**Unmanned crop-spraying helicopter: product brief**

**Who needs it**
- Spraying contractors and farm cooperatives with small, wet or hilly fields, where tractors bog down and crewed aircraft cost too much. They buy from our dealers and expect spares by catalogue number.

**What it must do**
- Carry 32 kg of liquid, with a take-off limit of 110 kg all up.
- Main rotor of 3.1 m, the class that operators train on.
- Fly for at least 30 minutes before it needs energy again.
- Lay 8 L/ha over a 6.5 m swath at 20 km/h.
- Hold attitude and height when the operator lets go of the sticks.
- Run on a 12 V electrical system and start without a ground cart.

**Handling**
- Refilling: nobody lifts more than 20 kg at once.
- One person moves the empty machine over firm ground, holding up no more than 20 kg.
- It fits a van space 3.2 m long, 1.2 m wide and 1.4 m high. The main blades may come off.

**Conditions**
- 0 to 40 °C, dust, rain, and its own spray on every outside surface.
- Long periods at walking pace or in a hover.
- A 2 g landing at full mass leaves nothing bent.

**Volume and cost**
- 150 a year.
- Works cost below €30,000, with tooling written off over 450 machines.

**Our shop and suppliers**
- In house: machining, gear cutting, heat treatment, sheet and tube work, welding, thermoforming, printing and assembly. Suppliers: composites, forgings, castings of all kinds, extrusions, mouldings, pressings, rubber and electronics.

# The design

**1. What 110 kg in a hover asks for**

Lift is 110 × 9.81 = 1,080 N. On a 7.6 m² disc the ideal hover power is 8.3 kW. At 60% rotor efficiency that is 14 kW, plus about 2 kW for tail rotor and gears: 16 kW.

- Batteries: 8 kWh for 30 minutes weighs about 40 kg. An engine with fuel weighs about 28 kg. The difference breaks the mass limit.
- A two-stroke at 0.5 kg/kWh burns 5.3 L of fuel (3.9 kg) in 29 minutes.
- A four-stroke at 0.35 kg/kWh makes the same fuel last about 42 minutes, so I take it.

The engine is a 390 cc flat twin (66 × 57 mm) for 20.6 kW at 5,900 rpm. Its opposed pistons cancel each other's main shake. Forward speed gives little cooling air, so the cylinders are water-cooled. The radiator lies under an intake on top of the nose, where rotor wash blows through it.

**2. Where the heavy things sit**

The engine sits 283 mm ahead of the mast: 24 kg × 0.28 m roughly balances a 4 kg tail at 1.5 m.

One belly tank would be a 32 kg lift at every refill. Two side tanks halve that. They sit 45 mm behind the mast, so emptying them moves the balance by only about 13 mm. Both drain into one manifold.

**3. One box takes every load**

Four 16 mm bulkheads stand at the load points. The first and last carry the legs, the front two the power unit and the rear two the tail tube. Folded 2 mm sides and a 2 mm deck join them with screws. A welded tube frame would need a jig and straightening; laser and brake need no dedicated tool.

Loaded, the machine balances about 13 mm behind the mast, so the front arch takes 288/471 = 61% of a 2 g landing, or 660 N at each end. At the bulkhead's edge, 296 mm inboard, that is 195 N m. The 30 × 12 mm arch keeps 562 mm³ of section modulus at its bolt hole, so it sees about 350 MPa. That would yield 6061-T6 (about 275 MPa). 7075-T6 holds about 500 MPa, and a bend radius of 215 mm lets it be bent cold.

**4. From 5,900 to 854 rpm, with a shaft left for the tail**

One bevel pair at 6.9 to 1 would need a crown wheel 290 mm across, wider than the 200 mm frame. I use a spur pair, 22:38, then a bevel pair, 14:56, with a 168 mm crown wheel. The layshaft between them runs on aft as the tail drive. It carries 33 × 38/22 = 57 N m; the freewheel in its spur wheel is rated at 85 N m and lets the rotors overrun a stopped engine. A centrifugal clutch lets the engine idle with the rotor still.

**5. Holding on to a blade**

A blade weighs about 2.3 kg with its centre 0.82 m out: 2.3 × 0.82 × 89² = 15 kN.

- Laminated blades are lighter, but 300 a year laid up by hand work against the cost aim. I mould two ribbed shells in PA6-GF30 and bond them round a 42CrMo4 spar.
- If the 18 × 5 mm spar takes all the pull, its tension is 167 MPa.
- The M10 shank bolt sees 96 MPa in double shear.
- The grip's thrust bearing holds 25 kN static.
- The M10 screw at the spindle's end takes the same pull at about 260 MPa, the highest of these. Its preload and fatigue life must be worked out before release.

The steel also weights the blade's nose.

**6. Steering the rotor**

Three servos lift and tilt the swashplate. At full pitch each blade tries to flatten with about 8 N m. Through the 60 mm pitch arm, the mixing lever and the 22 mm horn, that is about 1.4 N m per servo, against 2.5 N m rated. Cyclic loads come on top and need testing.

Gyros alone could steady the machine with fewer pieces. I add a stabilizer bar with paddles, which damps the rotor mechanically between servo commands.

**7. Tail**

Full main torque, 225 N m, needs 123 N at 1.83 m. The tail rotor then takes about 5 N m at 5,700 rpm, or 8.3 N m in the shaft; the coupling is rated at 12 N m. The mast leans 2.5° to the right, so lift cancels 47 N of the tail's sideways push.

The 15 × 2 mm aluminium shaft turns at 3,416 rpm. One support in the middle would put its critical speed at 3,500 rpm. Two supports raise it to about 7,300 rpm. An 80 × 1 mm tube carries the tail at 39 MPa under full thrust.

Unbalanced, the tail blades would load their 1 N m servo with about 1.2 N m. Brass counterweights on the grips cancel about two thirds of that.

**8. Spray**

The brief works out at 6.5 m × 20 km/h × 8 L/ha = 1.7 L/min. Three 0.8 L/min nozzles give 2.4 L/min. One pump feeds the side pair, the other the centre. The outer nozzles stand 717 mm out, under half the rotor radius, to keep spray away from the tip vortices. Spread, they span 1.43 m, wider than the van space, so each boom folds up on a friction hinge. The two beams are the same part, one turned half round, so the booms are staggered fore and aft.

The tanks have self-closing valves in their floors and lift out of sockets; a sprung plunger locks each.

**9. How 150 a year is made**

- **Engine and main gearbox housings:** investment-cast A356, then machined. Die-casting tools for so many shapes would not pay back over 450 machines.
- **Cowls, top cover and tail fairings:** vacuum-formed ABS, 1.6 mm, with draft and routed openings.
- **Rotor-head levers, grips and hub:** milled 7075.
- **Slit ducts, aerial bracket and cowl feet:** sintered nylon, with no tooling.
- **Tanks:** rotationally moulded HDPE.
- **Gears:** cut in 16MnCr5 and case-hardened, apart from the timing gears and the starter wheel in 42CrMo4.
- **Bought:** bearings, servos, pumps, nozzles, radiator, generator, starter, injectors and aerials.

**10. Wires and hoses**

Flight, engine and sprayer boards share a CAN bus. The engine board's two relays carry 7.7 and 11.2 A; the 280 W generator gives 20 A at 14 V. That leaves only 1.1 A to recharge the battery, so the current over a whole flight has to be measured. The control box hangs on soft mounts at about 9 Hz, below the rotor's 14 Hz. Harnesses are tied to the bulkheads and along the tail tube. Spray hoses pass across the faces of the boom hinges, so folding takes up no length.

**Assembly**

1. Frame, legs, skids, wheels and battery.
2. Gearbox and engine, joined on the bench and lowered on as one unit.
3. Radiator, inlet and exhaust.
4. Tail tube and tail drive.
5. Fuel tank and control box.
6. Servo deck and swashplate, then the top cover.
7. Harnesses and the remaining engine hoses, then the rotor head.
8. Sprayer frame, pumps and their wiring, tail fairings, tail rotor and cowls.
9. Spray tanks and spray hoses, then main blades.

**Service**

- Valve lash is set with the rocker covers off, because the head bolts hold the rocker stands.
- The top cover slides up the mast once its screws and the fuel cap are out, but comes off only after the rotor head and the control panel's cable.

**Check against the brief**

- **32 kg of liquid:** met at the top level marks, 2 × 16 L; each tank holds about 19 L brimful.
- **110 kg:** about 107 kg by estimate (70 dry, 5 fuel and fluids, 32 load); to be weighed.
- **3.1 m rotor:** met, 3,115 mm.
- **30 minutes:** to be tested; about 42 expected.
- **Spray:** flow met, 2.4 L/min against 1.7 needed. At full flow it would lay 11 L/ha, so the sprayer board must slow the pumps; dose and swath to be tested.
- **Attitude and height hold:** to be tested.
- **12 V:** met; starting from the on-board battery to be tested.
- **20 kg lift:** met with each tank filled to its top level mark, about 16 L: 16 + 1.5 = 17.5 kg. Filled to the brim it would pass 20 kg, so the word MAX is moulded over that mark at both ends of the tank.
- **One-person moving:** met by calculation, if the fuelled machine balances at the mast. The wheels are 373 mm ahead of it, so a hand 1.54 m behind it holds 75 × 373 / 1,913 = 15 kg.
- **Van:** met with blades off and booms folded: 2.89 × 0.95 × 1.25 m, the bar turned lengthwise.
- **2 g landing:** legs hold by calculation; the whole gear to be drop-tested.
- **Heat, dust, rain and spray:** to be tested.
- **Long hovers:** cooling not shown; the radiator's heat balance in rotor wash at 40 °C must be worked out, then tested.
- **Spares:** the dealers' list of catalogue numbers is still to be drawn up.
- **Cost:** not costed; parts, labour and tooling must be added up against €30,000 before release. Moulded blades, investment castings, formed covers and the folded frame serve it.

**Trade-offs and open points**

- Only 3 kg of mass is spare.
- A full-load hover takes about 12° of the 14.8° blade pitch, which leaves little for hot days. The pitch needed at 40 °C, with cyclic on top, must be worked out; if it falls short, the servos need more travel or longer horns, and the swashplate more than its 12 mm of slide each way.
- Nylon blades are heavier and less stiff than laminated ones, and need fatigue tests.
- There is no rotor brake, so people wait while it runs down. Anyone who walks up too soon can be struck, so a 400 × 40 mm label on each side of the tail fairing warns people to stand clear until the rotor stops. That doesn't remove the danger: before release the run-down must be timed and a brake designed for the layshaft; the model has none yet.

design.py (build123d, millimetres) builds the pieces and their assembly, and ends with product, the parts list, where each made piece names the folder of its shop programs. Its other words: bodies: what moves as one, the first standing still; joins: how the copies of a body hold; joints: a tree, each at 0 in the pose drawn; loops: pins that close a linkage; couples: gears, screws, belts and cables; followers: pushed along until they touch; springs: their two ends; order: each copy with the way it comes from, and how far; show: about six seconds of the product at work; yearly: how many are made in a year; spec: the ratings, loads, sizes and flows of such a product; drives: what moves each axis; tools: tool points with their payload; balances: it walks, flies, swims or balances; harnesses: wires and cables with their ends, holds and runs, cut to length; tolerances: datums, sizes and fits that matter, by piece. Part 1 of 7:

FILE: design.py
"""Unmanned crop-spraying helicopter with a 3.1 m rotor: +x is its left, +y points aft, the origin lies under the mast."""
from contextlib import contextmanager
from functools import cache
from math import acos, atan, atan2, cos, degrees, hypot, pi, radians, sin, sqrt, tan

from build123d import *


MAIN_ROTOR_D, TAIL_ROTOR_D = 3115, 550
MAST_LEAN = 2.5  # to the right
SHAFT_Z = 588  # layshaft, tail shaft and tail rotor
TAIL_Y, TAIL_ROTOR_X = 1832, -125
SWASH_Z, WASHOUT_Z, ROTOR_Z, STABILIZER_Z = 848, 900, 981, 1050
ROTOR_AZIMUTH = 40
ENGINE_Y = -283
FRAME_W, FRAME_Z0, FRAME_Z1, FRAME_Y0, FRAME_Y1 = 200, 337, 437, -200, 340
LEG_Y = (-170, 301)

# ---------------------------------------------------------------- features

ADD, CUT, KEEP = Mode.ADD, Mode.SUBTRACT, Mode.INTERSECT
# Sketch planes by the axis that they face; their coordinates are (y, z), (x, z) and (x, y).
FACING = {"x": lambda at: Plane.YZ.offset(at), "y": lambda at: Plane.XZ.offset(-at), "z": lambda at: Plane.XY.offset(at)}
X, Y, Z = Vector(1, 0, 0), Vector(0, 1, 0), Vector(0, 0, 1)
ALONG = {"x": X, "y": Y, "z": Z}
SIDES = (1, -1)


def polygon(points, r=0):
    """A sketch through the corners (u, v) or (u, v, radius); r rounds those that name no radius."""
    with BuildSketch() as sketch:
        with BuildLine():
            Polyline(*[p[:2] for p in points], close=True)
        make_face()
        for p in points:
            if radius := p[2] if len(p) > 2 else r:
                fillet(sketch.vertices().sort_by_distance((*p[:2], 0))[0], radius)
    return sketch.sketch


def rectangle(u0, u1, v0, v1, r=0):
    return polygon([(u0, v0), (u1, v0), (u1, v1), (u0, v1)], r)


def circles(d, *centres):
    with BuildSketch() as sketch:
        with Locations(*(centres or [(0, 0)])):
            Circle(d / 2)
    return sketch.sketch


def belt(*discs):
    """The outline of a band stretched counter-clockwise round the discs (u, v, radius)."""
    ways = [atan2(b[1] - a[1], b[0] - a[0]) - acos((a[2] - b[2]) / hypot(b[0] - a[0], b[1] - a[1])) for a, b in zip(discs, discs[1:] + discs[:1])]
    on = lambda disc, way: (disc[0] + disc[2] * cos(way), disc[1] + disc[2] * sin(way))
    with BuildSketch() as sketch:
        with BuildLine():
            for k, disc in enumerate(discs):
                turn = (ways[k] - ways[k - 1]) % (2 * pi)
                ThreePointArc(on(disc, ways[k - 1]), on(disc, ways[k] - turn / 2), on(disc, ways[k]))
                Line(on(disc, ways[k]), on(discs[(k + 1) % len(discs)], ways[k]))
        make_face()
    return sketch.sketch


def hexagon(flats):
    return polygon(ring(flats / sqrt(3), 6))


def polar(r, angle):
    return (r * cos(radians(angle)), r * sin(radians(angle)))


def ring(r, count, start=0):
    return [polar(r, start + 360 * k / count) for k in range(count)]


def grid(us, vs):
    return [(u, v) for u in us for v in vs]


def both(size):
    return (size, -size)


def pad(axis, sketch, start, end, mode=ADD):
    """Extrudes the sketch along the axis from start to end."""
    extrude(sketch.moved(FACING[axis](start).location), end - start, dir=ALONG[axis], mode=mode)


def pocket(axis, sketch, start, end):
    pad(axis, sketch, start, end, CUT)


def core(axis, sketch, floor, mouth, r=2):
    """A cast pocket, rounded along its floor."""
    room = extrude(sketch.moved(FACING[axis](floor).location), mouth - floor, dir=ALONG[axis], mode=Mode.PRIVATE).solid()
    add(room.fillet(r, room.faces().sort_by(Axis((0, 0, 0), ALONG[axis] * (mouth - floor)))[0].edges()), mode=CUT)


def boss(axis, d, start, end, *centres):
    pad(axis, circles(d, *centres), start, end)


def holes(axis, d, start, end, *centres):
    pad(axis, circles(d, *centres), start, end, CUT)


def turned(profile, mode=ADD):
    """Revolves the corners (radius, z) about Z."""
    revolve(polygon(profile).moved(Plane.XZ.location), Axis.Z, mode=mode)


def shaft(start, *steps, bore=0, edge=0.5):
    """A stepped round along Z from start: each step is (diameter, z of its end). The ends have lead-in chamfers."""
    outside, z = [], start
    for d, end in steps:
        outside += [(d / 2, z), (d / 2, end)]
        z = end
    first, last, r = outside[0][0], outside[-1][0], bore / 2
    if edge:
        outside = [(first - edge, start), (first, start + edge), *outside[1:-1], (last, z - edge), (last - edge, z)]
    inside = [(r + edge, z), (r, z - edge), (r, start + edge), (r + edge, start)] if bore and edge else [(r, z), (r, start)]
    turned(outside + inside)


def bent(points, radius, d, wall=0):
    """Rod or tube along the corners, bent to one centre-line radius."""
    with BuildLine() as path:
        FilletPolyline(*points, radius=radius)
    with BuildSketch(Plane(points[0], z_dir=Vector(points[1]) - Vector(points[0]))) as section:
        Circle(d / 2)
        if wall:
            Circle(d / 2 - wall, mode=CUT)
    sweep(section.sketch, path.wire())


def strip(points, t):
    """The edge view of sheet folded along the corners: its metal lies to their left, and its inside radius is 1.5 t."""
    corners = [Vector(p) for p in points]
    ways = [(b - a).normalized() for a, b in zip(corners, corners[1:])]
    near, far = [], []
    for p, a, b in zip(corners, ways[:1] + ways, ways + ways[-1:]):
        turn = a.cross(b).Z
        q = p + Z.cross(a + b) * (t / (1 + a.dot(b)))
        radii = (0, 0) if abs(turn) < 1e-6 else (2.5 * t, 1.5 * t) if turn > 0 else (1.5 * t, 2.5 * t)
        near.append((p.X, p.Y, radii[0]))
        far.append((q.X, q.Y, radii[1]))
    return polygon(near + far[::-1])


def blended(corners, blends):
    """Start, corner and end of the blend at each corner in space, which runs so many millimetres along its two sides."""
    found = []
    for k, (p, blend) in enumerate(zip(corners, blends)):
        start, end = (p + side / hypot(side.length / blend, 2.2) for side in (corners[k - 1] - p, corners[(k + 1) % len(corners)] - p))
        found.append((start, p, end))
    return found


def soft_outline(curves):
    """A closed wire through the blends."""
    return Wire([edge for a, b in zip(curves, curves[1:] + curves[:1]) for edge in (Edge.make_bezier(*a), Edge.make_line(a[2], b[0]))])


def faired(rows, count):
    """So many rows at even steps, on curves that pass through the given rows of numbers and never overshoot them."""
    steps = [max(abs(v - u) for u, v in zip(a, b)) ** 0.5 for a, b in zip(rows, rows[1:])]
    rates = [[(v - u) / h for u, v in zip(a, b)] for a, b, h in zip(rows, rows[1:], steps)]
    slopes = [rates[0], *([2 * p * q / (p + q) if p * q > 0 else 0 for p, q in zip(a, b)] for a, b in zip(rates, rates[1:])), rates[-1]]
    out = []
    for i in range(count):
        s, k = i * sum(steps) / (count - 1), 0
        while k < len(steps) - 1 and s > steps[k]:
            s, k = s - steps[k], k + 1
        t, h = s / steps[k], steps[k]
        out.append([(1 + 2 * t) * (1 - t) ** 2 * a + t * (1 - t) ** 2 * h * p + t * t * (3 - 2 * t) * b + t * t * (t - 1) * h * q
                    for a, b, p, q in zip(rows[k], rows[k + 1], slopes[k], slopes[k + 1])])
    return out


# ---------------------------------------------------------------- parts list and fitting

PIECES, MAKERS, PLACES, BODIES, JOINS, JOINTS, LOOPS, COUPLES, FOLLOWERS, SPRINGS = {}, {}, {}, {"frame": []}, [], [], [], [], [], []
BENCHES = [[]]  # the order of assembly, and the groups that are being built aside

ALU, HARD_ALU, SHEET_ALU, CAST_ALU = "aluminium 6061-T6", "aluminium 7075-T6", "aluminium 5052-H32", "aluminium A356"
SHAFT_STEEL, GEAR_STEEL, STAINLESS, BRONZE, NYLON = "alloy steel 42CrMo4", "case-hardening steel 16MnCr5", "stainless steel 304", "phosphor bronze", "PA12"
BLACK, SILVER, BLACK_PLASTIC = "black anodised", "anodised aluminium", "black plastic"
WHITE, RED, BLUE, COPPER = "#eef1f4 paint", "#c8283c paint", "#1c3570 paint", "#b86a2c paint"


def entered(make, name=None, **entry):
    name = name or make.__name__[5:].replace("_", " ").capitalize()
    if name not in PIECES:
        PIECES[name], MAKERS[name] = entry, cache(make)
        MAKERS[name].piece = name
    return MAKERS[name]


def made(material, finish, **words):
    """Enters the piece of a make_ function in the parts list as made here."""
    return lambda make: entered(make, folder=make.__name__[5:], material=material, finish=finish, **words)


def bought(what, grams, finish, **words):
    return lambda make: entered(make, bought=what, grams=grams, finish=finish, **words)


PITCH = {3: 0.5, 4: 0.7, 5: 0.8, 6: 1, 8: 1.25, 10: 1.5, 12: 1.75}
TIGHT, PUSH_FIT, SPLINE_PLAY = 0.012, 0.08, 0.1  # a bearing seat to m5 or M7; interference of plugs and fittings; play across driving flats
DOWEL_TIGHT, DOWEL_FREE = 5.99, 6.02  # the two reamed holes of a 6 mm locating dowel


def thread(d, start, end, male=False, pitch=None):
    return {"male": male, "d": d, "pitch": pitch or PITCH[d], "from": [round(v, 3) for v in start], "to": [round(v, 3) for v in end]}


def aim(point, z, x=None):
    """The place at the point whose Z (and X) look the given ways."""
    return Plane(point, x_dir=x, z_dir=z).location


def join(copy, **joins):
    JOINS.extend([copy, other, how] for how, others in joins.items() for other in ([others] if isinstance(others, str) else others))


class Rig:
    """A frame in which copies are fitted. A way is where a copy comes from, as long as its travel; a list of ways is a path."""

    def __init__(self, frame, body="frame"):
        self.frame, self.body = frame, body

    def on(self, body=None, place=Location()):
        return Rig(self.frame * place, body or self.body)

    def point(self, *p):
        return [round(v, 4) for v in (self.frame * Pos(*p)).position]

    def way(self, v):
        return [round(v, 6) for v in (self.frame * Pos(v)).position - self.frame.position]

    def copy(self, make, place=Location(), body=None, **joins):
        PLACES.setdefault(make.piece, []).append(self.frame * place)
        name = f"{make.piece}-{len(PLACES[make.piece])}"
        BODIES.setdefault(body or self.body, []).append(name)
        join(name, **joins)
        return name

    def step(self, copies, way):
        moves = {} if way is None else {"path": [self.way(v) for v in way]} if isinstance(way, list) else {"from": self.way(way.normalized()), "travel": round(way.length)}
        BENCHES[-1].append({"put": copies, **moves})

    def put(self, make, place=Location(), way=None, **joins):
        name = self.copy(make, place, **joins)
        self.step([name], way)
        return name

    def unit(self, fixed, moving, body, place, way, **joins):
        """The fixed and the moving part of a bought unit."""
        names = [self.copy(fixed, place, **joins), self.copy(moving, place, body)]
        self.step(names, way)
        return names

    @contextmanager
    def aside(self, name, way):
        BENCHES.append([])
        yield
        steps = BENCHES.pop()
        BENCHES[-1].append({"group": name, "steps": steps})
        self.step(["@" + name], way)

    def screws(self, kind, d, length, out, *points, grip=0, sunk=0):
        """Screws whose heads bear at the points; with a grip, each takes a lock nut so far under its head."""
        names = [self.copy(screw(kind, d, length), aim(p, out)) for p in points]
        self.step(names, out * (length + sunk + 3))
        if grip:
            for p in points:
                self.put(lock_nut(d), aim(Vector(p) - out * grip, -out), -out * (length - grip + 1))
        return names

    def bolt(self, d, grip, out, point):
        """A shank bolt whose head bears at the point, with washer and lock nut."""
        under = Vector(point) - out * grip
        self.put(shank_bolt(d, grip), aim(point, out), out * (grip + 2 * d + 2))
        self.put(washer(d), aim(under, -out), out * (-2 * d - 2))
        self.put(lock_nut(d), aim(under - out * WASHERS[d][2], -out), out * (-d - 6))

    def bearing(self, code, start, along, way, inner_body, inner=None, **outer):
        """A ball bearing whose outer ring is on this rig's body; inner and outer are the rings' joins."""
        names = self.unit(*bearing_rings(code), inner_body, aim(start, along), way, **outer)
        join(names[1], **(inner or {}))
        return names

    def joint(self, name, kind, moves, at, axis, **words):
        JOINTS.append({"name": name, "type": kind, "on": self.body, "moves": moves, "at": self.point(*at), "axis": self.way(axis), **words})


AIRFRAME = Rig(Location())
DRIVE = AIRFRAME.on(place=Pos(0, 0, SHAFT_Z) * Rot(0, -MAST_LEAN, 0))  # where mast and layshaft cross

# ---------------------------------------------------------------- standard parts

CAP, BUTTON, HEX, TAPPING = "ISO4762", "ISO7380", "ISO4017", "TAPPING"
HEADS = {CAP: ("Cap screw", {3: (5.5, 3, 2.5), 4: (7, 4, 3), 5: (8.5, 5, 4), 6: (10, 6, 5), 8: (13, 8, 6), 10: (16, 10, 8)}),  # across, high, key
         BUTTON: ("Button screw", {3: (5.7, 1.65, 2), 4: (7.6, 2.2, 2.5), 5: (9.5, 2.75, 3), 6: (10.5, 3.3, 4)}),
         HEX: ("Hexagon bolt", {6: (10, 4, 0), 8: (13, 5.3, 0), 10: (16, 6.4, 0), 12: (18, 7.5, 0)}),
         TAPPING: ("Tapping screw", {2.9: (5.5, 2.4, 2), 4.2: (8, 3.5, 3)})}
NUTS = {3: (5.5, 2.4, 4), 4: (7, 3.2, 5), 5: (8, 4.7, 6.2), 6: (10, 5.2, 7), 8: (13, 6.8, 9.2), 10: (16, 8.4, 11.4)}
WASHERS = {3: (3.2, 7, 0.5), 4: (4.3, 9, 0.8), 5: (5.3, 10, 1), 6: (6.4, 12, 1.6), 8: (8.4, 16, 1.6), 10: (10.5, 20, 2)}
BEARINGS = {"688": (8, 16, 5), "6800": (10, 19, 5), "6901": (12, 24, 6), "6001": (12, 28, 8), "6802": (15, 24, 5), "6002": (15, 32, 9), "6003": (17, 35, 10),
            "6203": (17, 40, 12), "6804": (20, 32, 7), "6004": (20, 42, 12), "6005": (25, 47, 12), "6205": (25, 52, 15), "6810": (50, 65, 7)}


def sleeve(bore, d, length, start=0):
    with BuildPart() as part:
        shaft(start, (d, start + length), bore=bore, edge=0)
    return part.part


def screw_shape(kind, d, length):
    across, high, key = HEADS[kind][1][d]
    with BuildPart() as part:
        tip = (0.1 * d, 0.8 * d) if kind == TAPPING else (d / 2 - min(0.12 * d, 0.6), min(0.12 * d, 0.6))
        r = across / 2
        head = {CAP: [(r, 0.9 * high), (0.9 * r, high)], HEX: [(r, high)]}.get(kind, [(r, 0.2 * high), (0.82 * r, 0.65 * high), (0.5 * r, high)])
        turned([(0, -length), (tip[0], -length), (d / 2, tip[1] - length), (d / 2, 0), *([(0, 0)] if kind == HEX else [(r, 0), *head, (0, high)])])
        if key:
            pocket("z", hexagon(key), 0.45 * high, high)
        else:
            pad("z", hexagon(across), 0, high)
    return part.part


def screw(kind, d, length):
    size = f"{'' if kind == TAPPING else 'M'}{d}x{length}"
    return entered(lambda: screw_shape(kind, d, length), f"{HEADS[kind][0]} {size}" + ", thread lock" * (kind != TAPPING), bought=f"{kind} {size}")


def shank_bolt(d, grip):
    """A bolt that is loaded in shear: its ground shank fills the whole grip, and its thread begins in the washer."""
    length = grip + round(1.2 * d) + 4
    return entered(lambda: screw_shape(CAP, d, length), f"Shank bolt M{d}x{length}", bought=f"close-tolerance socket bolt M{d} x {length}, class 12.9, plain shank {grip} long",
                   material="alloy steel", finish="blackened steel", grams=round(d * d * (length + 2 * d) / 162), threads=[thread(d, (0, 0, -grip), (0, 0, -length), True)])


def set_screw(d):
    def make_set_screw():
        with BuildPart() as part:
            shaft(-6, (d, 0), edge=0.6)
            pocket("z", hexagon(d / 2), -2.5, 0)
        return part.part
    return entered(make_set_screw, f"Set screw M{d}x6, thread lock", bought=f"ISO4026 M{d}x6")


def lock_nut(d):
    def make_lock_nut():
        across, body, high = NUTS[d]
        with BuildPart() as part:
            pad("z", hexagon(across), 0, body)
            boss("z", 0.9 * across, body, high)
            holes("z", d, 0, high)
        return part.part
    return entered(make_lock_nut, f"Lock nut M{d}", bought=f"ISO10511 M{d}")


def jam_nut(d):
    def make_jam_nut():
        with BuildPart() as part:
            pad("z", hexagon(NUTS[d][0]), 0, d / 2)
            holes("z", d, 0, d / 2)
        return part.part
    return entered(make_jam_nut, f"Jam nut M{d}", bought=f"ISO4035 M{d}")


def washer(d):
    return entered(lambda: sleeve(*WASHERS[d]), f"Washer M{d}", bought=f"ISO7089 M{d}")


def dowel(d, length):  # m6 in a reamed hole, set with retaining compound
    def make_dowel():
        with BuildPart() as part:
            shaft(0, (d, length), edge=d / 10)
        return part.part
    return entered(make_dowel, f"Dowel pin {d}x{length}", bought=f"ISO2338 {d}x{length}")


def bearing_rings(code):
    bore, d, width = BEARINGS[code]
    race = bore + 0.32 * (d - bore)
    entry = dict(bought=f"BEARING {code}") if bore <= 25 else dict(bought=f"thin section ball bearing {bore} x {d} x {width}", finish="steel", grams=25)
    return (entered(lambda: sleeve(race + 0.4, d, width), f"Bearing {code} outer ring", **entry), entered(lambda: sleeve(bore, race, width), f"Bearing {code} inner ring", **entry))


def thrust_rings(bore, d, width):
    kind = "needle thrust bearing with its thick race," if bore < 10 else "thrust ball bearing"
    entry = dict(bought=f"{kind} {bore} x {d} x {width}", finish="steel", grams=round(d * d * width / 530))
    return (entered(lambda: sleeve(bore + 0.4, d, width / 2), f"Thrust bearing {bore} housing ring", **entry),
            entered(lambda: sleeve(bore, d - 0.6, width / 2, width / 2), f"Thrust bearing {bore} shaft ring", **entry))


def shaft_seal(bore, d):
    return entered(lambda: sleeve(bore, d, 7), f"Shaft seal {bore}x{d}", bought=f"radial lip seal {bore} x {d} x 7", material="rubber NBR", finish="black rubber", grams=15)


def snap_ring(kind, size, bore, d, t):
    def make_snap_ring():
        with BuildPart() as part:
            shaft(0, (d, t), bore=bore, edge=0)
            pocket("z", rectangle(0, d, -size / 12, size / 12), 0, t)
        return part.part
    return entered(make_snap_ring, f"Retaining ring {kind} {size}", bought=f"retaining ring {kind} {size} x {t}", material="spring steel", finish="blackened steel",
                   grams=round((d * d - bore * bore) * t / 170, 1), **({"flexible": True} if t <= 1.5 else {}))


def hose_nipple(d, hose):
    def make_hose_nipple():
        with BuildPart() as part:
            shaft(-6, (d + PUSH_FIT / 2, 0), (d + 3, 2), (hose, 14), bore=hose - 2.5, edge=0)
        return part.part
    return entered(make_hose_nipple, f"Hose nipple {hose}", bought=f"press-in hose nipple {d} for {hose} mm hose, set with retaining compound", material=ALU, finish="aluminium", grams=d / 4)


PLUG_THREAD = [thread(10, (0, 0, 0), (0, 0, -10), True)]


@bought("flanged oil plug M10 x 10 with bonded seal", 14, "zinc steel", material="steel", threads=PLUG_THREAD)
def make_oil_plug():
    with BuildPart() as part:
        shaft(-10, (10, 0), (17, 2))
        pad("z", hexagon(13), 2, 7)
    return part.part


@bought("filler plug M10 x 10 with breather valve and bonded seal", 12, "brass", material="brass", threads=PLUG_THREAD)
def make_breather_plug():
    with BuildPart() as part:
        add(make_oil_plug())
        boss("z", 12, 7, 13)
        holes("z", 5, -10, 11)
        holes("x", 2, -7, 7, (0, 9.5))
    return part.part


BALL_W, ROD_END_L, ROD_IN = 8, 20, 9
ROD_END = "rod end M4 with 4 mm ball"


@bought(ROD_END, 5, "blackened steel", threads=[thread(4, (ROD_END_L, 0, 0), (8, 0, 0))])
def make_rod_end():
    with BuildPart() as part:
        boss("z", 13, -1.8, 1.8)
        boss("x", 3.4, 5, 8)
        boss("x", 6.4, 7.5, ROD_END_L)
        holes("x", 4, 8, ROD_END_L)
        Sphere(4.55, mode=CUT)
    return part.part


@bought(ROD_END, 2, "steel")
def make_rod_end_ball():
    with BuildPart() as part:
        Sphere(4.5)
        boss("z", 5.6, -BALL_W / 2, BALL_W / 2)
        holes("z", 4.1, -5, 5)
        pad("z", circles(10), -BALL_W / 2, BALL_W / 2, KEEP)
    return part.part


def link_rod(centres):
    with BuildPart() as part:
        shaft(0, (4, centres - 2 * (ROD_END_L - ROD_IN)), edge=0.4)
    return part.part


def stud(length):
    return entered(lambda: sleeve(0, 4, length, -length), f"Link stud M4x{length}, thread lock", bought=f"ROD M4x{length}")


def fit_link(rig, name, rod, first, second, way):
    """A rod between two balls, each given as (body, centre, the way that its screw's head looks, screw length)."""
    a, b = Vector(first[1]), Vector(second[1])
    along, inset = (b - a).normalized(), ROD_END_L - ROD_IN
    link = rig.on(name)
    with rig.aside(name, way):
        link.put(rod or stud(round((b - a).length - 2 * inset)), aim(a + along * inset, along if rod else -along))
        for (body, centre, out, _), inward in ((first, along), (second, -along)):
            if rod:
                link.put(jam_nut(4), aim(Vector(centre) + inward * ROD_END_L, inward), inward * -15)
            link.unit(make_rod_end, make_rod_end_ball, body, aim(centre, out, inward), inward * -15)
    for body, centre, out, length in (first, second):
        if length:
            rig.on(body).screws(CAP, 4, length, out, Vector(centre) + out * (BALL_W / 2))
    rig.on(first[0]).joint(name, "ball", name, a, along, range=[-40, 40])  # a rod end turns freely about its screw and leans 28 degrees
    LOOPS.append({"between": [name, second[0]], "type": "ball", "at": rig.point(*b), "axis": rig.way(second[2])})


LEVER_T = 6


@made(BRONZE, "bronze")
def make_pivot_bush():
    with BuildPart() as part:
        shaft(0, (10, 1), (5.96, 1.1 + LEVER_T), bore=4.1, edge=0.2)
    return part.part


def fit_pivot(rig, seat, out, fit_lever):
    """A lever on a flanged bush that a screw clamps to the seat."""
    rig.put(make_pivot_bush, aim(seat, out), out * 12)
    fit_lever()
    rig.put(washer(4), aim(Vector(seat) + out * (LEVER_T + 1.1), out), out * 8)
    rig.screws(BUTTON, 4, 14, out, Vector(seat) + out * (LEVER_T + 1.9))


PRESSURE_ANGLE = radians(20)


def half_tooth(r, pitch_r, module, backlash):
    """Half the angle that an involute tooth takes up at the radius r."""
    involute = lambda a: tan(a) - a
    return (pi * module / 2 - backlash) / (2 * pitch_r) + involute(PRESSURE_ANGLE) - involute(acos(min(1, pitch_r * cos(PRESSURE_ANGLE) / r)))


SPUR_MODULE, BACKLASH = 2, 0.1


def spur(teeth):
    """A spur gear's outline, with a tooth on +x."""
    pitch_r = teeth * SPUR_MODULE / 2
    root, tip = pitch_r - 1.25 * SPUR_MODULE, pitch_r + SPUR_MODULE
    flank = [(r, degrees(half_tooth(r, pitch_r, SPUR_MODULE, BACKLASH))) for r in (root, pitch_r, tip)]
    with BuildSketch() as sketch:
        with BuildLine():
            for k in range(teeth):
                at = 360 * k / teeth
                rising, falling = ([polar(r, at + s * a) for r, a in flank] for s in (-1, 1))
                ThreePointArc(*rising)
                ThreePointArc(rising[2], polar(tip, at), falling[2])
                ThreePointArc(*falling)
                Line(falling[0], polar(root, at + 360 / teeth - flank[0][1]))
        make_face()
    return sketch.sketch


def bevel_gap(teeth, mate, module):
    """A straight bevel gear's tooth gap on its back cone, from tip to tip; the apex is the origin, the gap lies toward +x."""
    cone, r = atan2(teeth, mate), teeth * module / 2
    virtual = r / cos(cone)
    flank = [(virtual + h * module, pi * module / 2 / virtual - half_tooth(virtual + h * module, virtual, module, 2 * BACKLASH)) for h in (1.3, 0.65, 0, -0.6, -1.25)]
    spot = lambda rho, a: Vector(r, rho * sin(a), mate * module / 2) + Vector(cos(cone), 0, -sin(cone)) * (rho * cos(a) - virtual)
    return [spot(rho, -a) for rho, a in flank] + [spot(rho, a) for rho, a in flank[::-1]]


def bevel_rim(teeth, mate, module, face):
    """The blank's corners (radius, z) at the tips of toe and heel."""
    cone, toe = atan2(teeth, mate), 1 - face / (hypot(teeth, mate) * module / 2)
    tip = (teeth * module / 2 + module * cos(cone), mate * module / 2 - module * sin(cone))
    return (round(tip[0] * toe, 2), round(tip[1] * toe, 2)), (round(tip[0], 2), round(tip[1], 2))


def bevel_gear(blank, teeth, mate, module, face):
    gap, length = bevel_gap(teeth, mate, module), hypot(teeth, mate) * module / 2
    ends = (1 - (face + 3 * module) / length, 1 + 2 * module / length)
    cutter = Solid.make_loft([Wire.make_polygon([p * k for p in gap]) for k in ends], ruled=True)
    with BuildPart() as part:
        add(blank)
        add([cutter.rotate(Axis.Z, 360 * k / teeth) for k in range(teeth)], mode=CUT)
    return part.part


# ---------------------------------------------------------------- skin

SKIN = 1.6
# Rows: y, height of the crown, half-width and height of each crease from the top down, height of the keel.
FUSELAGE = (
    (-778, 568, 7, 567.5, 14, 566.5, 20, 565.5, 24, 564, 27, 561.5, 25, 559, 22, 557.5, 17, 555.5, 9, 554.5, 554),
    (-768, 576, 20, 575, 37, 572.5, 48, 569.5, 54, 566.5, 58, 562.5, 53, 555, 45, 549, 35, 544, 18, 540, 539),
    (-748, 589, 36, 587, 62, 582, 77, 576, 83, 571, 88, 565, 80, 542, 70, 526, 54, 512, 28, 504, 502),
    (-726, 599, 48, 596, 82, 589, 98, 582, 104, 576, 109, 570, 102, 527, 94, 507, 78, 489, 48, 479, 476),
    (-700, 607, 56, 604, 98, 599, 113, 591, 118, 585, 122, 577, 117, 517, 112, 500, 101, 484, 74, 476, 472),
    (-665, 624, 61, 621, 108, 616, 124, 607, 128, 599, 133, 587, 129, 514, 124, 499, 118, 484, 92, 475, 470),
    (-600, 657, 67, 653, 114, 648, 136, 638, 141, 627, 158, 601, 151, 520, 146, 502, 139, 485, 110, 475, 469),
    (-520, 690, 72, 686, 121, 679, 149, 668, 154, 654, 192, 616, 184, 540, 176, 513, 166, 487, 134, 474, 466),
    (-385, 738, 75, 733, 128, 722, 168, 705, 173, 690, 245, 637, 240, 580, 231, 537, 222, 492, 178, 472, 458),
    (-257, 794, 80, 788, 132, 748, 178, 728, 183, 709, 283, 651, 282, 612, 276, 565, 259, 500, 208, 459, 442),
    (-185, 815, 85, 808, 135, 759, 180, 738, 184, 718, 295, 659, 294, 625, 288, 575, 268, 503, 212, 457, 442),
    (-150, 820, 88, 812, 136, 763, 181, 741, 184, 720, 298, 660, 296, 622, 289, 570, 270, 505, 212, 457, 444),
    (-108, 825, 90, 817, 136, 766, 181, 745, 184, 722, 192, 650, 191, 600, 189, 545, 184, 482, 170, 457, 446),
    (-60, 829, 91, 821, 136, 770, 181, 749, 184, 727, 189, 649, 188, 570, 186, 525, 182, 479, 168, 457, 446),
    (60, 836, 92, 828, 136, 776, 180, 755, 184, 735, 188, 648, 185, 510, 183, 493, 180, 477, 165, 457, 446),
    (120, 839, 90, 830, 135, 778, 179, 757, 184, 730, 188, 646, 185, 510, 179, 492, 178, 476, 162, 458, 447),
    (165, 811, 85, 805, 130, 779, 176, 757, 183, 724, 187, 645, 184, 524, 173, 494, 174, 478, 158, 459, 448),
    (317, 786, 62, 782, 100, 772, 155, 753, 175, 698, 180, 638, 176, 565, 153, 500, 155, 484, 138, 464, 455),
    (477, 765, 48, 762, 75, 756, 118, 744, 148, 662, 153, 627, 149, 585, 122, 506, 124, 490, 108, 469, 462),
    (596, 748, 36, 745, 58, 741, 84, 733, 114, 640, 119, 614, 116, 588, 98, 514, 96, 497, 80, 475, 469),
    (622, 699, 30, 696, 50, 691, 72, 679, 106, 628, 111, 610, 109, 586, 95, 520, 90, 500, 74, 478, 472),
    (680, 677, 26, 674, 44, 669, 62, 658, 86, 621, 91, 603, 90, 580, 81, 528, 74, 505, 56, 483, 478),
    (760, 654, 20, 652, 36, 647, 50, 637, 62, 615, 66, 595, 67, 572, 63, 535, 56, 510, 38, 490, 486),
)
FUSELAGE_BLENDS = (8, 26, 10, 14, 12, 14, 16, 14, 16, 16, 8)
# The sunk lip of the air slit lies under the fifth crease. Rows: y, its depth, and where its floor's top, its floor's foot and its lower edge lie, as shares of the way to the sixth.
SLIT_LIP = ((-716, 0, 0.2, 0.4, 0.6), (-694, 1, 0.14, 0.28, 0.46), (-664, 13, 0.11, 0.3, 0.7), (-630, 16, 0.1, 0.52, 0.82), (-520, 15, 0.1, 0.54, 0.74),
            (-400, 12, 0.12, 0.5, 0.72), (-325, 7, 0.15, 0.42, 0.64), (-255, 0, 0.2, 0.36, 0.52), (-200, 0, 0.25, 0.5, 0.75))
LIP_CREASE, LIP_BLENDS = 5, (4, 5, 6)
BULGE_RAKE = (0, 0, 0, 0, 0, 0, -14, -33, -58, -66, 0)  # the cylinder bulge ends further forward at its lower creases
BULGE_END, BULGE_SPREAD = -130, 190
TAIL_BODY = (
    (570, 642, 40, 638, 62, 595, 58, 525, 34, 488, 485),
    (760, 639, 38, 635, 58, 595, 54, 530, 32, 497, 494),
    (1560, 634, 30, 631, 46, 600, 43, 552, 26, 530, 527),
)
TAIL_COVER = (
    (1468, 637, 32, 634, 50, 600, 47, 549, 28, 524, 521),
    (1560, 639, 34, 636, 51, 603, 47, 551, 28, 527, 524),
    (1700, 641, 44, 638, 58, 622, 50, 556, 32, 533, 530),
    (1860, 646, 50, 643, 61, 632, 50, 560, 36, 541, 538),
    (1925, 644, 48, 641, 58, 632, 46, 572, 32, 556, 552),
    (1955, 642, 40, 639, 50, 631, 43, 603, 29, 593, 587),
    (1966, 636, 33, 633, 42, 627, 38, 616, 27, 608, 602),
)
TAIL_BLENDS = (6, 30, 30, 24, 14, 6)


def slit_lip(upper, lower):
    """The three corners of the slit's lip in the flank between two creases."""
    depth, *shares = min(faired_lip(), key=lambda row: abs(row[0] - upper.Y))[1:]
    return [upper + (lower - upper) * share - X * sunk for share, sunk in zip(shares, (depth, depth, 0))]


@cache
def faired_lip():
    return faired(SLIT_LIP, 2000)


def hull(rows, blends, count, depth=0, rake=None, past=(0, 0), lip=False):
    """The symmetric solid through the rows, or what lies so deep under its skin; past lengthens its two ends."""
    net, under = [], LIP_CREASE + 1
    blends = blends[:under] + LIP_BLENDS * lip + blends[under:]
    for y, crown, *creases, keel in faired(rows, count):
        swell = max(0, 1 - ((y - BULGE_END) / BULGE_SPREAD / 2) ** 2) ** 3
        half = [Vector(x, y + (rake[k] * swell if rake else 0), z) for k, (x, z) in enumerate([(0, crown), *zip(creases[::2], creases[1::2]), (0, keel)])]
        if lip:
            half[under:under] = slit_lip(half[LIP_CREASE], half[under])
        net.append(blended(half + [Vector(-p.X, p.Y, p.Z) for p in half[-2:0:-1]], blends + blends[-2:0:-1]))
    sections = []
    for i, row in enumerate(net):
        curves = []
        for k, (start, p, end) in enumerate(row):
            ways = [b - a for a, b in zip(net[max(i - 1, 0)][k], net[min(i + 1, count - 1)][k])]
            a, b = (p - start).cross(ways[0]).normalized(), (end - p).cross(ways[2]).normalized()
            curve = [start - a * depth, p - (a + b) * (depth / (1 + a.dot(b))), end - b * depth]
            if i in (0, count - 1):
                curve = [q + way * ((p.Y - q.Y + (past[1] if i else -past[0])) / way.Y) for q, way in zip(curve, ways)]
            curves.append(curve)
        sections.append(soft_outline(curves))
    return Solid.make_loft(sections)


def drafted(solid, y, way):
    """Slopes the blunt end at y to both sides, so that each half leaves its form."""
    return (solid & extrude(polygon([(0, y), (400, y - 22 * way), (400, y - 2000 * way), (-400, y - 2000 * way), (-400, y - 22 * way)]), 1000, dir=Z, mode=Mode.PRIVATE)).solid()


@cache
def fuselage(depth=0, lip=True):
    return drafted(hull(FUSELAGE, FUSELAGE_BLENDS, 76, depth, BULGE_RAKE, (-depth, depth), lip), FUSELAGE[0][0] + 0.3 + depth, -1)


@cache
def tail_body(depth=0):
    return hull(TAIL_BODY, TAIL_BLENDS, 8, depth, past=(depth, depth))


@cache
def tail_cover(depth=0):
    return drafted(hull(TAIL_COVER, TAIL_BLENDS, 30, depth, past=(depth, -depth)), TAIL_COVER[-1][0] - 0.3 - depth, 1)


# ---------------------------------------------------------------- frame and landing gear

BULKHEAD_Y, BULKHEAD_T, BOLT_X = (LEG_Y[0], 28, 165, LEG_Y[1]), 16, 45
FRAME_X, FRAME_Z, SIDE_T, SIDE_BOLT = FRAME_W / 2, (FRAME_Z0 + FRAME_Z1) / 2, 2, 15
DECK_T, BELLY_Z = 2, 303
DECK_Z = FRAME_Z1 + DECK_T
REGULATOR_Y, REGULATOR_BOLT = -62, 39
COWL_FEET, COWL_FOOT_X, COWL_FOOT_W, REAR_FRAME_FEET = (-85, 258), 132, 40, grid(both(70), [522])
COWL_SCREWS = [(COWL_FOOT_X, y + step) for y in COWL_FEET for step in both(12)]
BATTERY_Y, BATTERY, BATTERY_BOLT, BATTERY_POST = 233, (150, 65, 94), 94, (62, 22)
BOX_Y, BOX_SCREWS = 450, grid(both(76), both(96))
DECK_PORT, PORT_D, RIB_Z = (89, 205), 16, 358  # cables pass the deck here, and are tied to a rib of each bulkhead
LUG_X, LUG_Z = 110, -34  # the power unit's feet
TUBE_D, TUBE_WALL, TRAY_Z, TRAY_BOLT = 80, 1, 642, 34
LEG_W, LEG_T, LEG_LEAN, LEG_BEND, LEG_FOOT = 30, 12, 7, 215, (356, 10)
SKID_D, SKID_WALL, SKID_BEND, SKID_RISE = 20, 1.5, 40, 120
SKID_PATH = [(0, y, z) for y, z in ((-148, SKID_RISE), (-345, SKID_RISE), (-283, 0), (466, 0), (408, SKID_RISE), (279, SKID_RISE))]
WHEEL_D, WHEEL_AT, WHEEL_BOLTS = 90, (-373, 51), [(-299, 31), (-310.4, 53)]
SKID_SCREWS, SKID_CLAMP_W = ((24, 42), both(21)), 24  # up the leg from the lower and the upper tube
LEG_WAY = Vector(-sin(radians(LEG_LEAN)), 0, cos(radians(LEG_LEAN)))
LEG_OUT = Y.cross(LEG_WAY)
LEG_HOLE = Vector(LEG_FOOT[0], 0, LEG_FOOT[1] - (LEG_T + SKID_D) / 2 * LEG_OUT.Z)
LEG_HALF = [LEG_HOLE - LEG_WAY * 7, LEG_HOLE + LEG_WAY * ((BELLY_Z - LEG_T / 2 - LEG_HOLE.Z) / LEG_WAY.Z)]
LEG_PATH = [tuple(p) for p in LEG_HALF] + [(-p.X, 0, p.Z) for p in LEG_HALF[::-1]]


@made(ALU, BLACK)
def make_bulkhead():
    with BuildPart() as part:
        pad("y", polygon([(-FRAME_X, FRAME_Z1), (-FRAME_X, FRAME_Z0), (-76, BELLY_Z), (76, BELLY_Z), (FRAME_X, FRAME_Z0), (FRAME_X, FRAME_Z1)], 3), -BULKHEAD_T / 2, BULKHEAD_T / 2)
        pocket("y", rectangle(-88, 88, RIB_Z, FRAME_Z1 - 13, 7), -10, 10)
        pocket("y", polygon([(-94, RIB_Z - 5), (-69, BELLY_Z + 13), (69, BELLY_Z + 13), (94, RIB_Z - 5)], 9), -10, 10)
        holes("x", 6, -FRAME_X, FRAME_X, (0, FRAME_Z - SIDE_BOLT), (0, FRAME_Z + SIDE_BOLT))
        holes("z", 6, BELLY_Z, FRAME_Z1, *grid(both(BOLT_X), [0]))
    return part.part


SIDE_FOLD = [(22, 50), (0, 50), (0, -50), (22, -50)]


@made(SHEET_ALU, BLACK)
def make_frame_side():
    with BuildPart() as part:
        pad("y", strip(SIDE_FOLD, SIDE_T), FRAME_Y0, FRAME_Y1)
        holes("x", 6.6, -1, 4, *grid(BULKHEAD_Y, both(SIDE_BOLT)), *[(REGULATOR_Y + y, 0) for y in both(REGULATOR_BOLT)])
        holes("x", 30, -1, 4, (REGULATOR_Y, 0))
    return part.part


@made(SHEET_ALU, BLACK)
def make_deck():
    half = [(122, FRAME_Y0), (122, -130), (142, -110), (142, 283), (122, 303), (122, FRAME_Y1), (86, 380), (86, 556)]
    with BuildPart() as part:
        pad("z", polygon(half + [(-x, y) for x, y in half[::-1]], 8), 0, DECK_T)
        holes("z", 6.6, 0, DECK_T, *grid(both(BOLT_X), BULKHEAD_Y))
        holes("z", 4.5, 0, DECK_T, *[(s * x, y) for s in SIDES for x, y in COWL_SCREWS], *REAR_FRAME_FEET)
        holes("z", 5.5, 0, DECK_T, *grid(both(BATTERY_BOLT), [BATTERY_Y]), *[(x, BOX_Y + y) for x, y in BOX_SCREWS])
        for y0, y1, x in ((-145, 3, 70), (53, 142, 70), (314, 520, 55)):
            pocket("z", rectangle(-x, x, y0, y1, 20), 0, DECK_T)
        holes("z", PORT_D, 0, DECK_T, *grid(both(DECK_PORT[0]), DECK_PORT[1:]))
    return part.part


@made(HARD_ALU, BLACK)
def make_leg_arch():
    with BuildPart() as part:
        with BuildLine() as path:
            FilletPolyline(*LEG_PATH, radius=LEG_BEND)
        with BuildSketch(Plane(LEG_PATH[0], x_dir=Y, z_dir=LEG_WAY)):
            Rectangle(LEG_W, LEG_T)
        sweep(path=path.wire())
        holes("z", 6.6, BELLY_Z - 20, BELLY_Z, *grid(both(BOLT_X), [0]))
        for d, rises in ((6, (0, SKID_RISE)), (5, (*SKID_SCREWS[0], *(SKID_RISE + z for z in SKID_SCREWS[1])))):
            with Locations(*[turn * aim(LEG_HOLE + LEG_WAY * rise, LEG_OUT) for turn in (Rot(0, 0, 0), Rot(0, 0, 180)) for rise in rises]):
                Cylinder(d / 2, 22, mode=CUT)
    return part.part


def skid_fitting(outline, screws):
    """A saddle over the skid's tube that hands its load to the leg."""
    r, half = SKID_D / 2 + 0.1, SKID_CLAMP_W / 2
    with BuildPart() as part:
        pad("y", outline - circles(2 * r) - rectangle(-20, 0, -r, r), -half, half)
        holes("x", 11, 5, 20)
        holes("x", 5.5, -20, 0, *grid([0], screws))
    return part.part


@made(ALU, BLACK)
def make_skid_shoe():
    return skid_fitting(polygon([(-10, 0), (0, 0), (0, -7), (13, -7, 1), (13, 14, 12), (-4, 14, 3.2), (-4, 50, 2), (-10, 50)]), SKID_SCREWS[0])


@made(ALU, BLACK)
def make_skid_clamp():
    straight = (LEG_HALF[1] - LEG_HOLE).length - LEG_BEND * tan(radians(45 - LEG_LEAN / 2))
    leg = circles(2 * LEG_BEND + LEG_T, (-(SKID_D + LEG_T) / 2 - LEG_BEND, straight - SKID_RISE))
    return skid_fitting(polygon([(-10, -28), (-4, -28, 2), (-4, -13, 3.2), (13, -13, 12), (13, 13, 12), (-4, 13, 3.2), (-4, 28, 2), (-17, 28), (-10, -19)]) - leg, SKID_SCREWS[1])


@made(ALU, COPPER)
def make_skid():
    with BuildPart() as part:
        bent(SKID_PATH, SKID_BEND, SKID_D, SKID_WALL)
        holes("x", 6.6, -12, 12, *grid(LEG_Y, (0, SKID_RISE)))
        holes("x", 5.5, -12, 12, *WHEEL_BOLTS)
    return part.part


def tube_plug(d, wall):
    with BuildPart() as part:
        shaft(-10, (d - 2 * wall + PUSH_FIT, 0), (d + 1, 5), edge=1)
    return part.part


@bought("ribbed tube plug for 20 x 1.5 tube", 2, BLACK_PLASTIC, material="LDPE")
def make_skid_plug():
    return tube_plug(SKID_D, SKID_WALL)


@made(SHEET_ALU, COPPER)
def make_wheel_plate():
    with BuildPart() as part:
        pad("x", belt((*WHEEL_AT, 11), (*WHEEL_BOLTS[0], 12), (*WHEEL_BOLTS[1], 14)), 0, 3)
        holes("x", 6.6, 0, 3, WHEEL_AT)
        holes("x", 5.5, 0, 3, *WHEEL_BOLTS)
        holes("x", 12, 0, 3, (-350, 48), (-330, 46))
    return part.part


@made("acetal (POM)", BLACK_PLASTIC)
def make_transport_wheel():
    with BuildPart() as part:
        shaft(-9.5, (WHEEL_D, 9.5), edge=3)
        for k in range(5):
            pocket("z", polygon([polar(13, 72 * k), polar(38, 72 * k - 28), polar(39, 72 * k), polar(38, 72 * k + 28)], 4), -10, 10)
        holes("z", 10.4, -10, 10)
    return part.part


@made("stainless steel 303", "stainless steel")
def make_wheel_axle():
    with BuildPart() as part:
        shaft(-SKID_D / 2, (10, SKID_D / 2), bore=6.2, edge=0.3)
    return part.part


def leaned(x, z):
    return tuple(DRIVE.point(x, 0, z)[::2])


@made(ALU, BLACK)
def make_saddle():
    seats = [leaned(x, LUG_Z) for x in (LUG_X + 9, LUG_X - 9, 9 - LUG_X, -9 - LUG_X)]
    with BuildPart() as part:
        pad("y", polygon([(-98, DECK_Z), (98, DECK_Z), (*leaned(LUG_X + 9, LUG_Z - 28), 10), *seats[:2], (72, DECK_Z + 12, 12), (-72, DECK_Z + 12, 12), *seats[2:], (*leaned(-9 - LUG_X, LUG_Z - 28), 10)]), -8, 8)
        holes("z", 6.6, DECK_Z, DECK_Z + 12, *grid(both(BOLT_X), [0]))
        with Locations(*[DRIVE.frame * Pos(x, 0, LUG_Z) for x in both(LUG_X)]):
            Cylinder(3, 32, mode=CUT)
    return part.part


@made(ALU, BLACK)
def make_tail_mount():
    with BuildPart() as part:
        pad("y", polygon([(-58, DECK_Z), (58, DECK_Z), (58, DECK_Z + 12), (33, DECK_Z + 12, 4), (36, 540, 20), (63, 572), (63, 604), (48, 604, 4), (44, TRAY_Z), (-44, TRAY_Z), (-50, 575, 20), (-36, 540, 20),
                          (-33, DECK_Z + 12, 4), (-58, DECK_Z + 12)]), -8, 8)
        holes("y", TUBE_D, -8, 8, (0, SHAFT_Z))
        pocket("y", rectangle(-22, 22, DECK_Z + 14, 532, 12), -8, 8)
        pocket("y", rectangle(30, 70, SHAFT_Z - 3.5, SHAFT_Z + 3.5), -8, 8)
        holes("z", 6.6, DECK_Z, DECK_Z + 12, *grid(both(BOLT_X), [0]))
        holes("z", 5.5, SHAFT_Z, 604, (57, 0))
        holes("z", 5, 560, SHAFT_Z, (57, 0))
        holes("z", 5, TRAY_Z - 11, TRAY_Z, *grid(both(TRAY_BOLT), [0]))
    return part.part


def fit_frame():
    rig = AIRFRAME
    rig.put(make_deck, Pos(0, 0, FRAME_Z1))
    for y in BULKHEAD_Y:
        rig.put(make_bulkhead, Pos(0, y, 0), Z * -30)
        rig.put(make_saddle if y < 100 else make_tail_mount, Pos(0, y, 0), Z * 30)
        rig.screws(HEX, 6, 25, Z, *[(x, y, DECK_Z + 12) for x in both(BOLT_X)])
    for s in SIDES:
        rig.put(make_frame_side, Pos(s * FRAME_X, 0, FRAME_Z) * Rot(0, 90 - 90 * s, 0), X * s * 60)
        rig.screws(BUTTON, 6, 12, X * s, *[(s * (FRAME_X + SIDE_T), y, FRAME_Z + z) for y, z in grid(BULKHEAD_Y[1:], both(SIDE_BOLT))])
    for y in LEG_Y:
        rig.put(make_leg_arch, Pos(0, y, 0), Z * -40)
        rig.screws(CAP, 6, 25, -Z, *[(x, y, BELLY_Z - LEG_T) for x in both(BOLT_X)])
    for s, side in zip(SIDES, ("left", "right")):
        centre = LEG_HOLE + LEG_OUT * ((LEG_T + SKID_D) / 2)
        skid, out, r = rig.on(place=Pos(s * centre.X, 0, centre.Z) * Rot(0, -s * LEG_LEAN, 0)), X * s, SKID_D / 2
        tube = skid.put(make_skid, way=out * 30)
        skid.screws(BUTTON, 6, 30, out, *[(s * r, y, z) for y, z in grid(LEG_Y, (0, SKID_RISE))])
        for y in LEG_Y:
            for fitting, z, screws in zip((make_skid_shoe, make_skid_clamp), (0, SKID_RISE), SKID_SCREWS):
                saddle = skid.on(place=Pos(0, y, z) * Rot(0, 0, 90 - 90 * s))
                saddle.put(fitting, way=X * 35)
                saddle.screws(BUTTON, 5, 16, X, *[(-4, 0, at) for at in screws])
        for end, way in ((SKID_PATH[0], Y), (SKID_PATH[-1], -Y)):
            skid.put(make_skid_plug, aim(end, way), way * 20, press=tube)
        skid.put(make_wheel_plate, Pos(-r - 3, 0, 0), X * -20)
        skid.put(make_wheel_axle, aim((0, *WHEEL_AT), X), X * 30)
        skid.on(side + " wheel").put(make_transport_wheel, aim((0, *WHEEL_AT), X), X * 30)
        skid.put(make_wheel_plate, Pos(r, 0, 0), X * 20)
        skid.screws(BUTTON, 5, 35, out, *[(s * (r + 3), *p) for p in WHEEL_BOLTS], grip=SKID_D + 6)
        skid.screws(BUTTON, 6, 35, out, (s * (r + 3), *WHEEL_AT), grip=SKID_D + 6)
        skid.joint(side + " wheel", "hinge", side + " wheel", (0, *WHEEL_AT), X)


# ---------------------------------------------------------------- clutch and main gearbox

INPUT_TEETH, LAY_TEETH, PINION_TEETH, CROWN_TEETH, MAIN_MODULE, MAIN_FACE = 22, 38, 14, 56, 3, 20
INPUT_Z = -(INPUT_TEETH + LAY_TEETH) * SPUR_MODULE / 2
POT_R, POT_TOP, CASE_FRONT, CASE_REAR, REAR_BEARING = 94, 40, -111, 114, 96
TOWER_BOLTS, TOWER_TOP, PLATE_BOLTS, SPIGOT_R = ring(101, 6), 165, ring(29, 3, 90), POT_R - 0.03
HOUSING_BOLTS, HOUSING_DOWELS = [*grid(both(41), [28]), *grid(both(31), [INPUT_Z - 16])], grid(both(43.5), [INPUT_Z / 2])
OIL_PORTS, SPUR_DRAIN, DRUM_SEAL = grid(both(24), [-24]), (0, -121.5, INPUT_Z - 43), -155
CRANKCASE_END, FLOATING_SEAT = 75, 35.01  # H7: the input shaft's rear bearing floats
BELL_WALL, BELL_FACE, END_BOLTS = -147, ENGINE_Y + CRANKCASE_END, grid(both(54), both(46))
END_DOWELS = grid(both(42), [49])
BELL_EARS, BELL_DOWELS = ([(x, INPUT_Z + z) for x, z in places] for places in (END_BOLTS, END_DOWELS))
MAST_D, MAST_FOOT, MAST_TOP, MAST_FLATS, HUB_BOLT_Z = 25, 21, 378, 21, 356
PINION_PIN, FREEWHEEL_PIN, COUPLING_PINS, OIL_DRAIN, OIL_FILLER = 89, 120, (CASE_REAR + 12, CASE_REAR + 34), (0, -40), (68, 0)
BONDED_PIN, PIN_GROOVE = 6.02, 26.6  # no anvil reaches the pinion in its case, so its pin slides in with retaining compound
LAY_TURN = (ROTOR_AZIMUTH * CROWN_TEETH + 180) % 360 / PINION_TEETH  # brings a tooth into a gap


def spur_case(rim):
    return belt((0, 0, 43 + rim), (0, INPUT_Z, 27 + rim))


def gear_case_casting(stock=0):
    with BuildPart() as part:
        boss("z", 2 * POT_R + 9, LUG_Z, POT_TOP + stock)
        boss("z", 15, LUG_Z, POT_TOP + stock, *TOWER_BOLTS)
        for s in SIDES:
            pad("z", belt((s * 92, BULKHEAD_Y[1], 11), (s * LUG_X, BULKHEAD_Y[1], 9)), LUG_Z, LUG_Z + 12)
        pad("y", spur_case(14), CASE_FRONT - stock, -99)
        boss("y", 52, -100, -85)
        pad("y", polygon([(-33, POT_TOP + stock), (33, POT_TOP + stock), (33, -20), (18, INPUT_Z - 22, 16), (-18, INPUT_Z - 22, 16), (-33, -20)]), -100, -91)
        boss("y", 48, 85, CASE_REAR + stock)
        core("z", circles(2 * POT_R - 2), LUG_Z + 4, POT_TOP + stock)
        boss("z", 20, LUG_Z + 2, LUG_Z + 10, OIL_DRAIN)
    return part.part


@made(CAST_ALU, "cast aluminium")
def make_gear_case():
    with BuildPart() as part:
        add(gear_case_casting())
        holes("z", 2 * POT_R, POT_TOP - 5, POT_TOP)
        holes("z", 6, POT_TOP - 15, POT_TOP, *TOWER_BOLTS)
        holes("z", 6.6, LUG_Z, LUG_Z + 12, *grid(both(LUG_X), [BULKHEAD_Y[1]]))
        holes("z", 10, LUG_Z, LUG_Z + 10, OIL_DRAIN)
        holes("y", 40 - TIGHT, CASE_FRONT, -99)
        holes("y", 35.5, -99, -85)
        holes("y", FLOATING_SEAT, CASE_FRONT, -101, (0, INPUT_Z))
        holes("y", 28, -101, -99, (0, INPUT_Z))
        holes("y", 6, CASE_FRONT, -99, *HOUSING_BOLTS)
        holes("y", DOWEL_TIGHT, CASE_FRONT, CASE_FRONT + 8, *HOUSING_DOWELS)
        holes("y", 8, CASE_FRONT, -85, *OIL_PORTS)
        holes("y", 35 - TIGHT, REAR_BEARING, CASE_REAR)
        holes("y", 30, 85, CASE_REAR)
    return part.part


def tower_casting(stock=0):
    foot, top = POT_TOP - 4 - stock, TOWER_TOP + stock
    with BuildPart() as part:
        turned([(88, foot), (SPIGOT_R + stock, foot), (SPIGOT_R + stock, POT_TOP - stock), (POT_R + 4.5, POT_TOP - stock), (POT_R + 4.5, 47), (82, 47, 10), (34, 63, 6), (34, top), (22, top),
                (22, 50 - stock), (33, 50 - stock), (33, 58, 2), (82, 42), (88, 42, 2)])
        boss("z", 14, POT_TOP - stock, 47, *TOWER_BOLTS)
        boss("z", 20, 42, 56, OIL_FILLER)
    return part.part


@made(CAST_ALU, "cast aluminium")
def make_mast_tower():
    with BuildPart() as part:
        add(tower_casting())
        holes("z", 52 - TIGHT, 50, 65)
        holes("z", 47 - TIGHT, TOWER_TOP - 12, TOWER_TOP)
        holes("z", 6.6, POT_TOP, 47, *TOWER_BOLTS)
        holes("z", 5, TOWER_TOP - 13, TOWER_TOP, *PLATE_BOLTS)
        holes("z", 10, 42, 56, OIL_FILLER)
    return part.part

def clutch_housing_casting(stock=0):
    with BuildPart() as part:
        pad("y", spur_case(14), BELL_WALL, CASE_FRONT + stock)
        boss("y", 122, BELL_FACE - stock, BELL_WALL + 5, (0, INPUT_Z))
        pad("y", rectangle(-63, 63, INPUT_Z - 55, INPUT_Z + 55, 9), BELL_FACE - stock, BELL_FACE + 10)
        pad("y", rectangle(-LUG_X - 9, LUG_X + 9, LUG_Z, LUG_Z + 12), BELL_FACE + 10, BULKHEAD_Y[0] + 10)
        core("y", circles(114, (0, INPUT_Z)), BELL_WALL, BELL_FACE - stock)
        core("y", spur_case(0), -132, CASE_FRONT + stock)
        boss("y", 52, DRUM_SEAL - stock, BELL_WALL, (0, INPUT_Z))
        boss("z", 20, SPUR_DRAIN[2], SPUR_DRAIN[2] + 8, SPUR_DRAIN[:2])
    return part.part


@made(CAST_ALU, "cast aluminium")
def make_clutch_housing():
    with BuildPart() as part:
        add(clutch_housing_casting())
        holes("y", 42 - TIGHT, -144, -132, (0, INPUT_Z))
        holes("y", 36, DRUM_SEAL, -144, (0, INPUT_Z))
        holes("y", 42 - TIGHT, DRUM_SEAL, DRUM_SEAL + 7, (0, INPUT_Z))
        holes("z", 10, SPUR_DRAIN[2], INPUT_Z - 24, SPUR_DRAIN[:2])
        holes("y", DOWEL_FREE, CASE_FRONT - 10, CASE_FRONT, *HOUSING_DOWELS)
        holes("y", DOWEL_FREE, BELL_FACE, BELL_FACE + 10, *BELL_DOWELS)
        holes("y", 6.6, BELL_WALL, CASE_FRONT, *HOUSING_BOLTS)
        holes("y", 9, BELL_FACE, BELL_FACE + 10, *BELL_EARS)
        holes("z", 6.6, LUG_Z, LUG_Z + 12, *grid(both(LUG_X), [BULKHEAD_Y[0]]))
    return part.part


@made(SHAFT_STEEL, "steel")
def make_layshaft():
    with BuildPart() as part:
        shaft(-130, (17 + TIGHT, COUPLING_PINS[0] + 10))
        holes("x", BONDED_PIN, -10, 10, (0, -PINION_PIN))
        holes("x", 6, -10, 10, (0, -FREEWHEEL_PIN))
        holes("x", 4, -10, 10, (0, COUPLING_PINS[0]))
    return part.part


MAIN_PINION, CROWN_WHEEL = (PINION_TEETH, CROWN_TEETH, MAIN_MODULE, MAIN_FACE), (CROWN_TEETH, PINION_TEETH, MAIN_MODULE, MAIN_FACE)


def bevel_pinion_blank():
    toe, heel = bevel_rim(*MAIN_PINION)
    with BuildPart() as part:
        turned([(8.52, toe[1] + 1.5), (toe[0] - 5, toe[1] + 1.5), (toe[0] - 0.5, toe[1]), toe, heel, (heel[0], 85), (14, 85), (14, 97), (11.5, 97), (11.5, 99), (8.52, 99)])
        pocket("z", circles(30) - circles(PIN_GROOVE), PINION_PIN - 0.8, PINION_PIN + 0.8)
        holes("x", BONDED_PIN, -15, 15, (0, PINION_PIN))
    return part.part


@bought("round wire snap ring 28 x 1.5", 1.1, "blackened steel", material="spring steel", flexible=True)
def make_pin_keeper_ring():  # it lies over both ends of the pinion's pin
    with BuildPart() as part:
        Torus(PIN_GROOVE / 2 + 0.75, 0.75)
        pocket("z", rectangle(-2, 2, 0, 20), -1, 1)
    return part.part


@made(GEAR_STEEL, "steel")
def make_bevel_pinion():
    return bevel_gear(bevel_pinion_blank(), *MAIN_PINION)


def crown_wheel_blank():
    toe, heel = bevel_rim(*CROWN_WHEEL)
    with BuildPart() as part:
        turned([(0, MAST_FOOT), (toe[0], MAST_FOOT), toe, heel, (heel[0], 32), (27, 32), (27, 36), (19, 36), (19, 48), (16.5, 48), (16.5, 50), (0, 50)])
        holes("z", 28, MAST_FOOT, 32, *ring(40, 6))
        pocket("z", hexagon(MAST_FLATS + SPLINE_PLAY), MAST_FOOT, 50)
    return part.part


@made(GEAR_STEEL, "steel")
def make_crown_wheel():
    return bevel_gear(crown_wheel_blank(), *CROWN_WHEEL)


def flats(across, start, end):
    pocket("z", circles(2 * across) - hexagon(across), start, end)


@made(SHAFT_STEEL, "blackened steel")
def make_mast():
    with BuildPart() as part:
        shaft(MAST_FOOT + 0.5, (MAST_D + TIGHT / 2, MAST_TOP))  # k5, for its two bearings
        holes("z", 10, MAST_FOOT, MAST_TOP)
        holes("z", 12, MAST_FOOT, MAST_FOOT + 26)
        flats(MAST_FLATS, MAST_FOOT, 50)
        holes("x", 10.1, -15, 15, (0, HUB_BOLT_Z))
    return part.part


@bought("large washer ISO 7093 for M12, 13 x 37 x 3", 22, "zinc steel", material="steel")
def make_mast_washer():
    return sleeve(13, 37, 3)


@bought("extra large washer ISO 7094 for M8, 9 x 28 x 3", 13, "zinc steel", material="steel")
def make_end_washer():
    return sleeve(9, 28, 3)


@made(SHAFT_STEEL, "blackened steel")
def make_mast_collar():
    with BuildPart() as part:
        shaft(0, (31, 7), (39, 19), bore=MAST_D + 0.04)
        holes("x", 6, 0, 20, (0, 13))
    return part.part


@made(GEAR_STEEL, "steel")
def make_lay_wheel():
    with BuildPart() as part:
        pad("z", spur(LAY_TEETH), 0, 17)
        holes("z", 52 - 2 * TIGHT, 0, 17)
    return part.part


@made(SHAFT_STEEL, "steel")
def make_freewheel_hub():
    with BuildPart() as part:
        shaft(-CASE_FRONT, (25 + 2 * TIGHT, 129), bore=17.03, edge=0.6)
        holes("x", 6, -13, 13, (0, FREEWHEEL_PIN))
    return part.part


@bought("sprag freewheel CSK25, 25 x 52 x 15, 85 N m", 150, "steel")
def make_freewheel():  # drawn locked, as under power; it lets the rotors overrun the engine
    with BuildPart() as part:
        shaft(1, (52, 16), bore=25, edge=0.3)
    return part.part


DRUM_FLATS = 17


@made(GEAR_STEEL, "steel")
def make_input_shaft():
    with BuildPart() as part:
        shaft(101, (17 + TIGHT, 111), (22, 112), (26, 132), (20 + TIGHT, 144), (19, 160.5))
        pad("z", spur(INPUT_TEETH), 112, 130)
        flats(DRUM_FLATS, 144, 161)
        holes("z", 8, 143, 161)
    return part.part


@made("steel C45", "blackened steel")
def make_clutch_drum():
    with BuildPart() as part:
        turned([(0, 144), (13, 144), (13, 146), (15, 146), (15, 157), (53, 157), (53, 200), (50, 200), (50, 161), (0, 161)])
        pocket("z", hexagon(DRUM_FLATS + SPLINE_PLAY), 144, 161)
    return part.part
